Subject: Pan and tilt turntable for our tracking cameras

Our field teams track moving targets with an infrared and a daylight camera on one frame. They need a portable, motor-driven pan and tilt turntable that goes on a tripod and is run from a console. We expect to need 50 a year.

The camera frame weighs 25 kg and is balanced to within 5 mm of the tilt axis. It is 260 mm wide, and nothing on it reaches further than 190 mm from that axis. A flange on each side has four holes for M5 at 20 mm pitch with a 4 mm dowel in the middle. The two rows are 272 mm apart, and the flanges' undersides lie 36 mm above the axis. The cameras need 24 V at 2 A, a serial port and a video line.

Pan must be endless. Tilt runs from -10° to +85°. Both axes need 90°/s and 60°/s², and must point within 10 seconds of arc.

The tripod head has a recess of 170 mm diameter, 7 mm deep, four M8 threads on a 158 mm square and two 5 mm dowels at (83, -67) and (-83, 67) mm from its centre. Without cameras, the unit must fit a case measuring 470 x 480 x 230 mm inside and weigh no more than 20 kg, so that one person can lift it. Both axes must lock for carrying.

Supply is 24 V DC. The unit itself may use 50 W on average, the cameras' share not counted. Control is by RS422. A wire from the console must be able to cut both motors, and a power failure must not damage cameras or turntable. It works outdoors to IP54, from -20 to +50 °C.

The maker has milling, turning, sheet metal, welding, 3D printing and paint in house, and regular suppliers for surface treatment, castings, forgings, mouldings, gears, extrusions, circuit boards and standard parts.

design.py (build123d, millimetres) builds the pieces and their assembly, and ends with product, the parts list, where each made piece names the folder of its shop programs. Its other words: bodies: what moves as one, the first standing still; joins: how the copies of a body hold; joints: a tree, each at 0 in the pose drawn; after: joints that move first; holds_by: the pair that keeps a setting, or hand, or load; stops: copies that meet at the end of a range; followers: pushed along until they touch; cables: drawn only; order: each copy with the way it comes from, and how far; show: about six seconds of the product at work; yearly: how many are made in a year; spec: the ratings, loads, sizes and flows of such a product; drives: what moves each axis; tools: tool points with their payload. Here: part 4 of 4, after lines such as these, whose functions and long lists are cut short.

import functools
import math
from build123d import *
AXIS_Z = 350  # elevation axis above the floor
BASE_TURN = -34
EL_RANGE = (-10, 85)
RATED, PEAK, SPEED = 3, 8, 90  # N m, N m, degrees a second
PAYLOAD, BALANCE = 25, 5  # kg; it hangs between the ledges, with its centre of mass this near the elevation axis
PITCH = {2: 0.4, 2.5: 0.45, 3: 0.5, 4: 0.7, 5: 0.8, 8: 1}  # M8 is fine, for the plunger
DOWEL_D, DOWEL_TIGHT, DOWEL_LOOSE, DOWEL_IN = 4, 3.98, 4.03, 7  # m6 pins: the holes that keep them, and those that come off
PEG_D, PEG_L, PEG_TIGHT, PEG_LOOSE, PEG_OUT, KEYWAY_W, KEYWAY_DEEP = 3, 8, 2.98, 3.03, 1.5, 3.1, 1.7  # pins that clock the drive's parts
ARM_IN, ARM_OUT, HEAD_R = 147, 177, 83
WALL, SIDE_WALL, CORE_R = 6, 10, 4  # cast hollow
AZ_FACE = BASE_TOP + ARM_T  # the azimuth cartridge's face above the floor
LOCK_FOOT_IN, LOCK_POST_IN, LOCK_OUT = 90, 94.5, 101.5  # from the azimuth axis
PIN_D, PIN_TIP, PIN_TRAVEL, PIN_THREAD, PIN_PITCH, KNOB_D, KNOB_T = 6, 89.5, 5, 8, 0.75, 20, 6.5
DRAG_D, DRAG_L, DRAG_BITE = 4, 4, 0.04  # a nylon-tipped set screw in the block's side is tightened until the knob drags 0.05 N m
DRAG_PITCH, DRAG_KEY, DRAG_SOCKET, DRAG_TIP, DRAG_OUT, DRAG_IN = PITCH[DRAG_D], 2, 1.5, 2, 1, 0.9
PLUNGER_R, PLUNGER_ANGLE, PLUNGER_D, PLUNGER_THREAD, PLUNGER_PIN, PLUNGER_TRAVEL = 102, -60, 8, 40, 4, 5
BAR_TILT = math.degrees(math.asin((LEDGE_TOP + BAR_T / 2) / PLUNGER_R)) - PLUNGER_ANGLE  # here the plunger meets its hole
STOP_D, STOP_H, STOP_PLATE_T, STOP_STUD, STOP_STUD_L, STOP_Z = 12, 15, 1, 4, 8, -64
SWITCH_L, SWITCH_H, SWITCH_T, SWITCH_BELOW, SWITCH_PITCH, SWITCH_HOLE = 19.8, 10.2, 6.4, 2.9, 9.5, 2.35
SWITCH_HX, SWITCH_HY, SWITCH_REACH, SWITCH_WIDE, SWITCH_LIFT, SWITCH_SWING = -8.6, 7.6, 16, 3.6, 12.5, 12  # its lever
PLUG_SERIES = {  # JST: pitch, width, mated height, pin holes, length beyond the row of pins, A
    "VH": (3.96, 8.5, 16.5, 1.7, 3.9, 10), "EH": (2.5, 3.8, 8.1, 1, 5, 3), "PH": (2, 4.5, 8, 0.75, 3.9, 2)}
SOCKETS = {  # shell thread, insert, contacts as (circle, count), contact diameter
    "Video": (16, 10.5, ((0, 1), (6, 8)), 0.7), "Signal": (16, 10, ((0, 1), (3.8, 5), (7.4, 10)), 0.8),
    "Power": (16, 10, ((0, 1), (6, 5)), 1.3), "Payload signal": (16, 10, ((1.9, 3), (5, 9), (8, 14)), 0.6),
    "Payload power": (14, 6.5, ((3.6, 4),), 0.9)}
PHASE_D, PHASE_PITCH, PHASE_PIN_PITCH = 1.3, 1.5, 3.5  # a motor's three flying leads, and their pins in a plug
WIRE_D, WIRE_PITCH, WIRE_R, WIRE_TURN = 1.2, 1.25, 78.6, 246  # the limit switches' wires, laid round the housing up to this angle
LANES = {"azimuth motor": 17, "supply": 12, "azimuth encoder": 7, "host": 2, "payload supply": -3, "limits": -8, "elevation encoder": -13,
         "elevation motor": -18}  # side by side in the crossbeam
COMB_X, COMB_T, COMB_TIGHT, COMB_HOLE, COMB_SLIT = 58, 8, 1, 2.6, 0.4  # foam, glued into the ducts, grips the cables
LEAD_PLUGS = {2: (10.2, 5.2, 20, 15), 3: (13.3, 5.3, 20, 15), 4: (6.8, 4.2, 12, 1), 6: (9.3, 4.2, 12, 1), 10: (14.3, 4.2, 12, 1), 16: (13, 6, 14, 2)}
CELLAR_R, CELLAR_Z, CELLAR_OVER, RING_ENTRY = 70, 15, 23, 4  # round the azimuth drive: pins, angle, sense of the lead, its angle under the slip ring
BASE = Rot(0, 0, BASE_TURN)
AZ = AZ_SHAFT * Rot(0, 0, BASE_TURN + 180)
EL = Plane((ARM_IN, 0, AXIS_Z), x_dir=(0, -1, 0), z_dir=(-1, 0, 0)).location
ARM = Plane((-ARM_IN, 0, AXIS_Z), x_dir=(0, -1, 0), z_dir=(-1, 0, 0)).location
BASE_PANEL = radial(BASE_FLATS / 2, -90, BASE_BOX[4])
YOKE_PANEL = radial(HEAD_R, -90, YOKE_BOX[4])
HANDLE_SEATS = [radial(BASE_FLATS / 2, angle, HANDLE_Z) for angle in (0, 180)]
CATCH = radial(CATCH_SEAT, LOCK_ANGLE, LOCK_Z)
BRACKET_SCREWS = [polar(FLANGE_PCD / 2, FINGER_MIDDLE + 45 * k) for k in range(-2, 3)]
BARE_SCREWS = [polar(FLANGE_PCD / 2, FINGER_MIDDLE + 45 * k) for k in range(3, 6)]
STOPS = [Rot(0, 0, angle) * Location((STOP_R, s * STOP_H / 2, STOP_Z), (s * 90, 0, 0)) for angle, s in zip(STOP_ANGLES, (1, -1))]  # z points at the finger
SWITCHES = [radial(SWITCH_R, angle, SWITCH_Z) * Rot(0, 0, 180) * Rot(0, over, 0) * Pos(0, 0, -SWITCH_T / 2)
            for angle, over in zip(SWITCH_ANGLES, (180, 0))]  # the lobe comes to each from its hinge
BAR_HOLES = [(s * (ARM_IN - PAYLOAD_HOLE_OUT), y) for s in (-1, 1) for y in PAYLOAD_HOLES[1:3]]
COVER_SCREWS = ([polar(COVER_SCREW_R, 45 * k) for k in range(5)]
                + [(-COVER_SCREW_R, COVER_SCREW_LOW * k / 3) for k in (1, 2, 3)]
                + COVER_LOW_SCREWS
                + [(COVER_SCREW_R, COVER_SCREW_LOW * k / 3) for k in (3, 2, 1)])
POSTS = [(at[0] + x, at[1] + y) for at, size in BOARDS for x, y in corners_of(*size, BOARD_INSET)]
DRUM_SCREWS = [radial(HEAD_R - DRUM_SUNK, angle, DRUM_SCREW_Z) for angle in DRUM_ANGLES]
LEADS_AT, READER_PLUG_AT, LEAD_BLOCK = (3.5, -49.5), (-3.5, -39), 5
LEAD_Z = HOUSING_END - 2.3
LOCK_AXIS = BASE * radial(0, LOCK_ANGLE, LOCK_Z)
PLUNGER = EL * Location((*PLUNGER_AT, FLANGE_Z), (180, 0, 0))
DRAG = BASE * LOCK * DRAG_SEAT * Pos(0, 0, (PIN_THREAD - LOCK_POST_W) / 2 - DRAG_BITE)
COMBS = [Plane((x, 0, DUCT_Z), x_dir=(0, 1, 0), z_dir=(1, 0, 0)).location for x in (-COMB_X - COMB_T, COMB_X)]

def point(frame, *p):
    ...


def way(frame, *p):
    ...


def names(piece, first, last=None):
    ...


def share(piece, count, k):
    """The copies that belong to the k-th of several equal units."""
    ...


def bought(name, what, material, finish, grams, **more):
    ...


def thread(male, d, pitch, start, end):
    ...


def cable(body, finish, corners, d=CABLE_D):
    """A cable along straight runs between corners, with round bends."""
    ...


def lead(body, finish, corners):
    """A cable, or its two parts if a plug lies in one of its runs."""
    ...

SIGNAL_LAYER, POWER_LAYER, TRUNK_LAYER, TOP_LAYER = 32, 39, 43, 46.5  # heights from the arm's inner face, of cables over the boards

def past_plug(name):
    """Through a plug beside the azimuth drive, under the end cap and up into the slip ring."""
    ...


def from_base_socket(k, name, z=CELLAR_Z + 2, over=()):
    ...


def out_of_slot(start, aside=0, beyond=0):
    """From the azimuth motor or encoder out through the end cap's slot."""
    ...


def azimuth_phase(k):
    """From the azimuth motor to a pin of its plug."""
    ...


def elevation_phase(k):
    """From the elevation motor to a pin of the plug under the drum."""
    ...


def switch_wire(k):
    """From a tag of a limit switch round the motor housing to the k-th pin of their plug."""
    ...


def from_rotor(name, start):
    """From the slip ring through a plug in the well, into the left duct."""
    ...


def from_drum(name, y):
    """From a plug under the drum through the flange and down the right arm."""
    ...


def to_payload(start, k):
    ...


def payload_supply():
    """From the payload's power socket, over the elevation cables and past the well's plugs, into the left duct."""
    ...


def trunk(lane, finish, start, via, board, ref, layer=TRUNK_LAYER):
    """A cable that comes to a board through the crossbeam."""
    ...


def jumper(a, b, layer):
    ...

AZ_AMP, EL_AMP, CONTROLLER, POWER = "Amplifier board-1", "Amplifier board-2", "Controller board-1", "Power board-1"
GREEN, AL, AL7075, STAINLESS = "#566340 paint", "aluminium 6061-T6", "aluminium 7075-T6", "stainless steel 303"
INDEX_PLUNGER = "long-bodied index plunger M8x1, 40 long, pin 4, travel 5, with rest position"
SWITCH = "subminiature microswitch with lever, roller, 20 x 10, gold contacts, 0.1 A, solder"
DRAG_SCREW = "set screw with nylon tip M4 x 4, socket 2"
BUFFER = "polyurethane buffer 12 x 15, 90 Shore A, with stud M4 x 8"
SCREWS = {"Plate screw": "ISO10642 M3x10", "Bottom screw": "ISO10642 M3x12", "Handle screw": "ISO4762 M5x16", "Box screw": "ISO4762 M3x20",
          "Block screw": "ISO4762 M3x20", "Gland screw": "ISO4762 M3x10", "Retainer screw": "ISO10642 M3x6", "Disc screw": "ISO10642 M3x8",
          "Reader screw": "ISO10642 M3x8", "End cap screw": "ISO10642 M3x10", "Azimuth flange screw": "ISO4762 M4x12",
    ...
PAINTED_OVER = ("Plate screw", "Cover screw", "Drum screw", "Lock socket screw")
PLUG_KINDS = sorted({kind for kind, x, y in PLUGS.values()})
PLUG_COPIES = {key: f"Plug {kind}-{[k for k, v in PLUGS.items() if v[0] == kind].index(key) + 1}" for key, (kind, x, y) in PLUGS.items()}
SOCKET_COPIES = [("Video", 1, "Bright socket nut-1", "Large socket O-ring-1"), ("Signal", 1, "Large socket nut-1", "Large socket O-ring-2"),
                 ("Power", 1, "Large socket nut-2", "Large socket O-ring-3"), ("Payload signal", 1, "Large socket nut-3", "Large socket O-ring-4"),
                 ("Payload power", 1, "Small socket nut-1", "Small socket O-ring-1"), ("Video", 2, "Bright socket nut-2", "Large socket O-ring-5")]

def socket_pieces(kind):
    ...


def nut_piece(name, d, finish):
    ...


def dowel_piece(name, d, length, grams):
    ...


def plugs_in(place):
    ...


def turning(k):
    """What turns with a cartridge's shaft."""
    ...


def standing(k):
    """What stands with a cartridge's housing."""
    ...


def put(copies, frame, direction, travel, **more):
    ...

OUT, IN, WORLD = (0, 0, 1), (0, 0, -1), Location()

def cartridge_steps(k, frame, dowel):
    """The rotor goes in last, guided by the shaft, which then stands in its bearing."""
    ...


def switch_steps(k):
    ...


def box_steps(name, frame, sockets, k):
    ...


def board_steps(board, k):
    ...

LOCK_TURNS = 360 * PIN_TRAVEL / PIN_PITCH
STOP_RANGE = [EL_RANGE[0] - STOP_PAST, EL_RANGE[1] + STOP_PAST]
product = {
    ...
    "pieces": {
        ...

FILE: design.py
        **dowel_piece("Dowel", DOWEL_D, 16, 1.6), **dowel_piece("Short dowel", DOWEL_D, 12, 1.2), **dowel_piece("Long dowel", DOWEL_D, 20, 2),
        **dowel_piece("Clocking pin", PEG_D, PEG_L, 0.4),
        **bought("Idle circlip", "shaft circlip DIN 471 40 x 1.75, groove 37.5 x 1.85", "spring steel", "blackened spring steel", 6, flexible=True),
        **bought("Drag screw", DRAG_SCREW, "steel, 45H", "black steel", 0.17,
                 threads=[thread(True, DRAG_D, DRAG_PITCH, (0, 0, DRAG_OUT), (0, 0, DRAG_L))]),
        **bought("Drag tip", DRAG_SCREW, "pa66", "white plastic", 0.01),
        **bought("Handle", "bridge handle 100 x 33, holes 82 for M5", "PA6-GF30", "#25252d plastic", 24),
        **{name: piece for kind in SOCKETS for name, piece in socket_pieces(kind).items()},
        **nut_piece("Bright socket nut", 16, "nickel"), **nut_piece("Large socket nut", 16, "black"), **nut_piece("Small socket nut", 14, "black"),
        **bought("Level body", "two-way spirit level 45 x 53 x 15, screw-on", "aluminium", "#2e2c3c paint", 40),
        **bought("Level vials", "two-way spirit level 45 x 53 x 15, screw-on", "acrylic", "#b9d84a plastic", 3),
        **bought("Plunger body", INDEX_PLUNGER, "stainless steel", "stainless steel", 13,
                 threads=[thread(True, PLUNGER_D, PITCH[8], (0, 0, 0), (0, 0, -PLUNGER_THREAD))]),
        **bought("Plunger pin", INDEX_PLUNGER, "hardened stainless steel", "stainless steel", 5),
        **bought("Plunger knob", INDEX_PLUNGER, "PA6", "black plastic", 3),
        **bought("Limit switch", SWITCH, "pbt", "black plastic", 1.3), **bought("Switch lever", SWITCH, "stainless steel 301", "stainless steel", 0.25),
        **bought("Switch tags", SWITCH, "brass", "silver-plated", 0.28),
        **bought("Stop pad", BUFFER, "TPU", "#c9962c plastic", 1.9),
        **bought("Stop pin", BUFFER, "steel", "zinc steel", 1.7, threads=[thread(True, STOP_STUD, PITCH[STOP_STUD], (0, 0, 0), (0, 0, -STOP_STUD_L))]),
        **{f"Lead plug {pins}": {"bought": f"keyed wire-to-wire plug and socket, {pins} pins, {size[3]} A", "material": "PA6", "finish": "white plastic",
                                 "grams": 1} for pins, size in LEAD_PLUGS.items()},
        **bought("Cable grommet", "slit oval cable grommet 24 x 7 x 10, for three cables of 3", "rubber EPDM", "black rubber", 1),
        **bought("Gap pad", "thermal gap pad 46 x 14 x 1.2, 3 W/m K, one side adhesive", "silicone", "#7f9fc4 rubber", 2),
        **{f"Plug {kind}": {"bought": f"JST {kind[:2]} keyed board header with plug, {kind[2:]} pins, {PLUG_SERIES[kind[:2]][5]} A",
                            "material": "PA6", "finish": "white plastic", "grams": 2 if kind[0] == "V" else 1} for kind in PLUG_KINDS},
        **{name: {"bought": size, "finish": GREEN if name in PAINTED_OVER else "stainless steel"} for name, size in SCREWS.items()},
    },
    "bodies": {
        "base": ["Base-1"],
        "lock": ["Lock screw-1", "Lock clip-1"],
        "yoke": [
            *turning(1), *standing(2), "Slip ring rotor-1", "Slip ring fork-1", *names("Fork screw", 1, 2), "Neck-1", "Dowel-1", "Lock socket-1",
            *names("Lock socket screw", 1, 2), "Yoke-1", *names("Yoke screw", 1, 8), "Centre cover-1", *names("Centre O-ring", 1, 2), *names("Centre screw", 1, 4),
            "Yoke box O-ring-1", "Yoke socket box-1", *share("Box screw", 4, 2),
            *[copy for kind, k, nut, ring in SOCKET_COPIES[3:] for copy in (f"{kind} socket-{k}", f"{kind} insert-{k}", nut, ring)],
            "Level body-1", "Level vials-1", *names("Level screw", 1, 2), *names("Elevation flange screw", 1, len(BARE_SCREWS)), "Long dowel-1",
            "Stop bracket-1", *names("Bracket screw", 1, len(BRACKET_SCREWS)), "Drum-1", *names("Drum screw", 1, len(DRUM_SCREWS)),
            "Neck O-ring-1", "Drum O-ring-1", "Throat O-ring-1", *names("Cable comb", 1, 2), *plugs_in("well"), *plugs_in("window"), *plugs_in("drum"),
            "Cable grommet-1", "Plunger body-1", "Plunger nut-1", "Idle seal-1", "Ball bearing outer ring-1", "Idle housing-1", *names("Idle housing screw", 1, 4),
            *names("Limit plate", 1, 2), *names("Limit plate screw", 1, 4), *names("Stop pin", 1, 2), *names("Stop pad", 1, 2),
            *names("Limit switch", 1, 2), *names("Switch tags", 1, 2), *names("Switch screw", 1, 4), *names("Gap pad", 1, 2), AZ_AMP, EL_AMP, CONTROLLER, POWER,
            *names("Board screw", 1, len(POSTS)), *PLUG_COPIES.values(), "Cover O-ring-1", "Long cover-1", *names("Cover screw", 1, len(COVER_SCREWS))],
        "trunnions": [*turning(2), "Drive trunnion-1", "Trunnion O-ring-1", "Dowel-2", *names("Trunnion screw", 1, 6),
                      "Cam shaft-1", *names("Short dowel", 5, 6), *names("Cam shaft screw", 1, 4), "Limit cam-1", "Cam screw-1",
                      "Carrying bar-1", *names("Bar screw", 1, len(BAR_HOLES)),
                      "Idle shaft-1", "Ball bearing inner ring-1", "Idle circlip-1", "Idle trunnion-1", *names("Short dowel", 3, 4),
                      *names("Idle trunnion screw", 1, 4), "Ball bearing balls-1"],
        "plunger": ["Plunger pin-1", "Plunger knob-1"],
        "low switch": ["Switch lever-1"],
        "high switch": ["Switch lever-2"],
    },
    "joins": [
        *[[f"Motor stator-{k}", f"Motor housing-{k}", "glue"] for k in (1, 2)],
        *[[f"Drive seal-{k}", f"Bearing gland-{k}", "press"] for k in (1, 2)], ["Idle seal-1", "Yoke-1", "press"],
        *[[f"{nut}-{k}", f"Drive shaft-{k}", "glue"] for k in (1, 2) for nut in ("Locknut", "Rotor nut")],  # thread-locker
        ["Cable grommet-1", "Motor housing-2", "press"], *[[f"Cable comb-{k}", "Yoke-1", "glue"] for k in (1, 2)],
        *[[f"Clocking pin-{k + n}", f"{piece}-{k}", "press"] for k in (1, 2) for n, piece in ((0, "Drive shaft"), (2, "Motor housing"), (4, "Motor housing"))],
        ["Dowel-3", "Motor housing-1", "press"], ["Long dowel-1", "Motor housing-2", "press"], ["Ball bearing inner ring-1", "Idle shaft-1", "press"],
        *[[f"Dowel-{k}", f"Drive shaft-{k}", "press"] for k in (1, 2)], *[[dowel, "Lock block-1", "press"] for dowel in names("Short dowel", 1, 2)],
        *[[dowel, "Idle shaft-1", "press"] for dowel in names("Short dowel", 3, 4)], *[[dowel, "Drive trunnion-1", "press"] for dowel in names("Short dowel", 5, 6)],
        *[[f"Gap pad-{k}", "Yoke-1", "glue"] for k in (1, 2)],  # their adhesive side
        *[[copy, board, "solder"] for (board, ref), copy in PLUG_COPIES.items()],
    ],
    "joints": [
        {"name": "azimuth", "type": "hinge", "on": "base", "moves": "yoke", "at": [0, 0, AZ_FACE], "axis": [0, 0, 1]},
        # The controller keeps to EL_RANGE; the switches and then the buffers lie beyond it
        # The carrying bar links both trunnions, as a payload does; with neither on, only the seal's drag holds the idle one
        {"name": "elevation", "type": "hinge", "on": "yoke", "moves": "trunnions", "at": [ARM_IN, 0, AXIS_Z], "axis": [1, 0, 0], "range": STOP_RANGE},
        {"name": "azimuth lock", "type": "screw", "on": "base", "moves": "lock", "at": point(LOCK_AXIS, 0, 0, LOCK_OUT), "axis": way(LOCK_AXIS, *IN),
         "pitch": PIN_PITCH, "range": [0, LOCK_TURNS], "after": {"azimuth": BASE_TURN}, "holds_by": ["Drag tip-1", "Lock screw-1"]},
        # A spring pushes it in, and a quarter turn of the knob keeps it back; both are inside the unit
        {"name": "elevation lock", "type": "slide", "on": "yoke", "moves": "plunger", "at": point(PLUNGER, 0, 0, 0), "axis": [-1, 0, 0],
         "range": [0, PLUNGER_TRAVEL], "after": {"elevation": BAR_TILT}, "holds_by": ["Plunger body-1", "Plunger pin-1"]},
        *[{"name": name, "type": "hinge", "on": "yoke", "moves": name, "at": point(EL * place, SWITCH_HX, SWITCH_HY, SWITCH_T / 2),
           "axis": way(EL * place, *IN), "range": [0, SWITCH_SWING]} for name, place in zip(("low switch", "high switch"), SWITCHES)],
    ],
    "stops": [{"joint": "elevation", "at": STOP_RANGE[0], "between": ["Limit cam-1", "Stop pad-1"]},
              {"joint": "elevation", "at": STOP_RANGE[1], "between": ["Limit cam-1", "Stop pad-2"]},
              {"joint": "azimuth lock", "at": 0, "between": ["Lock clip-1", "Lock block-1"]},
              {"joint": "azimuth lock", "at": LOCK_TURNS, "between": ["Lock screw-1", "Lock block-1"]}],
    "followers": [{"joint": "low switch", "between": ["Switch lever-1", "Limit cam-1"], "toward": -1},
                  {"joint": "high switch", "between": ["Switch lever-2", "Limit cam-1"], "toward": -1}],
    "drives": [{"joint": joint, "by": [f"Motor stator-{k}", f"Motor rotor-{k}"], "rated": RATED, "peak": PEAK, "speed": SPEED, "brake": False}
               for k, joint in ((1, "azimuth"), (2, "elevation"))],
    "tools": [{"on": "Drive trunnion-1", "at": [0, BALANCE, AXIS_Z], "payload_kg": PAYLOAD}],
    # Rails:
    #   24 V, 9.3 A peak, from a battery or an outside mains adapter of 10 A or more: power socket, slip ring, power board (10 A inlet fuse,
    #     clamp against surges, a transistor that blocks a reversed supply, filter). No mains comes in. Both axes at rated torque take 40 W.
    #   24 V, 3.5 A peak to each amplifier (4 A fuse each), 0.3 A to the controller (1 A fuse) and 2 A to the payload (3 A fuse): power board J2 to J5.
    #   5 V, 0.5 A and 3.3 V, 0.2 A: the controller's converter and regulator, for encoders and logic. Each amplifier makes its own 12 V and 3.3 V.
    # Loads and inputs:
    #   Azimuth motor, 5 A peak: amplifier 1 J2, through the slip ring. Elevation motor, 5 A peak: amplifier 2 J2, through the crossbeam.
    #   The controller holds the azimuth motor to 1.9 A on average, the elevation motor to 2.7 A, and the heat of both together to that of
    #     1.9 A in each. Braking gives back 0.5 W at most, which the controller uses up.
    #   Azimuth encoder: controller J4, through the slip ring. Elevation encoder: controller J5, through the crossbeam.
    #   Limit switches, normally closed: controller J7, through the crossbeam. Either one takes the elevation amplifier's enable in hardware.
    #   RS422 with its ground, trigger and stop loop: signal socket, slip ring, controller J6.
    #   An open stop loop takes the enable from both amplifiers in hardware. Without enable or power, each amplifier's relay shorts its motor,
    #     which then brakes with 0.8 N m for each rad/s. There is no holding brake and no fan.
    #   The payload's signal socket has a full RS422 port of its own, and shares the trigger. The sockets' other contacts are spare.
    # Slip ring, one lead a circuit. 10 A: supply 2, azimuth phases 3, whose leads are screened apart from the rest.
    #   2 A: host 9, payload serial 5, azimuth encoder 6, video 4, screens 2, spare 2.
    "cables": [
        *lead("base", "blue plastic", from_base_socket(0, "video")), *lead("base", "red plastic", from_base_socket(2, "power")),
        *lead("base", "grey plastic", from_base_socket(1, "signal", CELLAR_OVER - 3, (250, 232, 214))),
        *[cable("base", "orange plastic", azimuth_phase(k), PHASE_D) for k in (-1, 0, 1)],  # from their plug on, the three run in one sheath
        lead("base", "orange plastic", past_plug("motor"))[-1],
        *lead("base", "green plastic", out_of_slot(READER_PLUG_AT, beyond=3) + past_plug("encoder")),
        *trunk("azimuth motor", "orange plastic", from_rotor("azimuth motor", (2, 3.5)), [(-17, -155), (-38, -155)], AZ_AMP, "J2"),
        *trunk("supply", "red plastic", from_rotor("supply", (-1.5, 3.5)), [(-12, -110)], POWER, "J1"),
        *trunk("azimuth encoder", "green plastic", from_rotor("azimuth encoder", (0, 0.3)), [(-7, -110)], CONTROLLER, "J4"),
        *trunk("host", "grey plastic", from_rotor("host", (-3.3, 0)), [(-2, -140)], CONTROLLER, "J6"),
        *[cable("yoke", "orange plastic", elevation_phase(k), PHASE_D) for k in (-1, 0, 1)],
        trunk("elevation motor", "orange plastic", from_drum("motor", LANES["elevation motor"]), [(18, -158), (44, -158)], EL_AMP, "J2")[-1],
        *trunk("elevation encoder", "green plastic", [point(EL, READER_PLUG_AT[0], READER_PLUG_AT[1] - LEAD_BLOCK / 2, LEAD_Z),
                                                      *from_drum("encoder", LANES["elevation encoder"])], [(13, -100)], CONTROLLER, "J5", TOP_LAYER),
        *[cable("yoke", "white plastic", switch_wire(k), WIRE_D) for k in range(4)],
        trunk("limits", "white plastic", from_drum("limits", LANES["limits"]), [(8, -145), (46, -120)], CONTROLLER, "J7")[-1],
        *trunk("payload supply", "red plastic", payload_supply(), [(3, -130)], POWER, "J5", TOP_LAYER),
        *lead("yoke", "grey plastic", to_payload((-2.5, -3.3), 0)), *lead("yoke", "blue plastic", to_payload((3.4, -1), 2)),
        cable("yoke", "red plastic", jumper((POWER, "J2"), (AZ_AMP, "J1"), POWER_LAYER)),
        cable("yoke", "red plastic", jumper((POWER, "J3"), (EL_AMP, "J1"), POWER_LAYER)),
        cable("yoke", "red plastic", jumper((POWER, "J4"), (CONTROLLER, "J1"), SIGNAL_LAYER), 2),
        cable("yoke", "grey plastic", jumper((CONTROLLER, "J2"), (AZ_AMP, "J3"), SIGNAL_LAYER)),
        cable("yoke", "grey plastic", jumper((CONTROLLER, "J3"), (EL_AMP, "J3"), SIGNAL_LAYER)),
    ],
    "order": [
        {"put": ["Base-1"]},
        *cartridge_steps(1, AZ, "Dowel-3"), put("@cartridge 1", AZ, OUT, 50), put(names("Azimuth flange screw", 1, 8), AZ, OUT, 50),
        put("Plate O-ring-1", WORLD, OUT, 60),
        {"group": "top plate", "steps": [{"put": ["Top plate-1"]}, put("Lip O-ring-1", WORLD, OUT, 10)]},
        put("@top plate", WORLD, OUT, 60), put(names("Plate screw", 1, 8), WORLD, OUT, 20),
        *box_steps("Base", BASE * BASE_PANEL, SOCKET_COPIES[:3], 1),
        *[step for k, seat in enumerate(HANDLE_SEATS, 1) for step in (put(f"Handle-{k}", BASE * seat, OUT, 20), put(share("Handle screw", 2, k), BASE * seat, OUT, 45))],
        {"group": "neck", "steps": [{"put": ["Neck-1"]}, put("Neck O-ring-1", WORLD, IN, 25), put("Centre O-ring-2", WORLD, OUT, 10)]},
        put("Dowel-1", WORLD, OUT, 30), put("@neck", WORLD, OUT, 45), put("Lock socket-1", CATCH, OUT, 10), put(names("Lock socket screw", 1, 2), CATCH, OUT, 15),
        {"group": "lock", "steps": [{"put": ["Lock block-1"]}, put("Lock screw-1", LOCK_AXIS, OUT, 20), put("Lock clip-1", WORLD, OUT, 15),
                                    put(["Drag screw-1", "Drag tip-1"], DRAG, OUT, 15), put(names("Short dowel", 1, 2), WORLD, IN, 15)]},
        put("@lock", WORLD, OUT, 40), put(names("Block screw", 1, 2), WORLD, OUT, 40),
        put("Yoke-1", WORLD, OUT, 30), put(names("Yoke screw", 1, 8), WORLD, OUT, 50),
        put(["Slip ring stator-1", "Slip ring rotor-1"], WORLD, OUT, 110), put(names("Slip ring screw", 1, 3), WORLD, OUT, 110),
        put("Slip ring fork-1", WORLD, OUT, 30), put(names("Fork screw", 1, 2), WORLD, OUT, 40),
        put(plugs_in("base"), WORLD, IN, 25),
        {"group": "bottom cover", "steps": [{"put": ["Bottom cover-1"]}, put("Bottom O-ring-1", WORLD, OUT, 10)]},
        put("@bottom cover", WORLD, IN, 15), put(names("Bottom screw", 1, 6), WORLD, IN, 20),
        put("Throat O-ring-1", EL, OUT, 15),
        *cartridge_steps(2, EL, "Long dowel-1"), put("@cartridge 2", EL, IN, 40), put(names("Elevation flange screw", 1, len(BARE_SCREWS)), EL, IN, 50),
        {"group": "bracket", "steps": [{"put": ["Stop bracket-1"]}, *[put([f"Stop pin-{k}", f"Stop pad-{k}"], EL * STOPS[k - 1], OUT, 10) for k in (1, 2)]]},
        put("@bracket", EL, IN, 35), put(names("Bracket screw", 1, len(BRACKET_SCREWS)), EL, IN, 50), *switch_steps(1), *switch_steps(2),
        {"group": "trunnion", "steps": [{"put": ["Drive trunnion-1"]}, put("Trunnion O-ring-1", EL, IN, 10), put(names("Short dowel", 5, 6), EL, IN, 15),
                                        put("Cam shaft-1", EL, IN, 15), put(names("Cam shaft screw", 1, 4), EL, IN, 85)]},
        put("Dowel-2", EL, OUT, 20), put("@trunnion", EL, OUT, 90), put(names("Trunnion screw", 1, 6), EL, OUT, 30),
        put("Limit cam-1", EL, IN, 20), put("Cam screw-1", EL, IN, 20),
        put(["Plunger body-1", "Plunger pin-1", "Plunger knob-1"], EL, IN, 90), put("Plunger nut-1", EL, OUT, 25),
        put("Cable grommet-1", EL, IN, 45), put(plugs_in("drum"), EL, IN, 35), put("Drum O-ring-1", EL, IN, 50), put("Drum-1", EL, IN, 50),
        *[put(f"Drum screw-{k}", EL * place, OUT, 12) for k, place in enumerate(DRUM_SCREWS, 1)],
        put("Idle seal-1", ARM, OUT, 35),
        {"group": "idle bearing", "steps": [{"put": ["Idle housing-1"]},
                                            put(["Ball bearing outer ring-1", "Ball bearing balls-1", "Ball bearing inner ring-1"], ARM, IN, 20)]},

        put("@idle bearing", ARM, OUT, 30), put(names("Idle housing screw", 1, 4), ARM, OUT, 25),
        {"group": "idle shaft", "steps": [{"put": ["Idle shaft-1"]}, put(names("Short dowel", 3, 4), ARM, IN, 15)]},
        put("@idle shaft", ARM, IN, 35), put("Idle circlip-1", ARM, OUT, 15),
        put("Idle trunnion-1", ARM, IN, 15), put(names("Idle trunnion screw", 1, 4), ARM, IN, 25),
        put(names("Gap pad", 1, 2), ARM, OUT, 25),
        *[step for k, board in enumerate((AZ_AMP, EL_AMP, CONTROLLER, POWER), 1) for step in board_steps(board, k)],
        put("Cable comb-1", COMBS[0], OUT, COMB_T + WALL), put("Cable comb-2", COMBS[1], IN, COMB_T + WALL),
        {"group": "long cover", "steps": [{"put": ["Long cover-1"]}, put("Cover O-ring-1", ARM, IN, 10)]},
        put("@long cover", ARM, OUT, 25), put(names("Cover screw", 1, len(COVER_SCREWS)), ARM, OUT, 30),
        put(plugs_in("window"), YOKE_PANEL, OUT, 25), *box_steps("Yoke", YOKE_PANEL, SOCKET_COPIES[3:], 2),
        put(plugs_in("well"), WORLD, OUT, 25),
        {"group": "centre cover", "steps": [{"put": ["Centre cover-1"]}, put("Centre O-ring-1", WORLD, IN, 10)]},
        put("@centre cover", WORLD, OUT, 15), put(names("Centre screw", 1, 4), WORLD, OUT, 20),
        put(["Level body-1", "Level vials-1"], WORLD, OUT, 20), put(names("Level screw", 1, 2), WORLD, OUT, 30),
        put("Carrying bar-1", WORLD, OUT, 60), put(names("Bar screw", 1, len(BAR_HOLES)), WORLD, OUT, 40),
    ],
    "show": [
        {"move": {"azimuth": 90, "elevation": 45}, "seconds": 1.5},
        {"move": {"azimuth": 200, "elevation": EL_RANGE[1]}, "seconds": 1.5},
        {"move": {"azimuth": 320, "elevation": EL_RANGE[0]}, "seconds": 2},
        {"move": {"azimuth": 360, "elevation": 0}, "seconds": 1},
    ],
    "spec": {"grams": 18300, "size": [422, None, 433], "volts": 24, "watts": 50, "ip": 54,
             "loads": [{"on": "Drive trunnion-1", "newtons": 125, "way": [0, 0, -1]}, {"on": "Idle trunnion-1", "newtons": 125, "way": [0, 0, -1]}]},
}
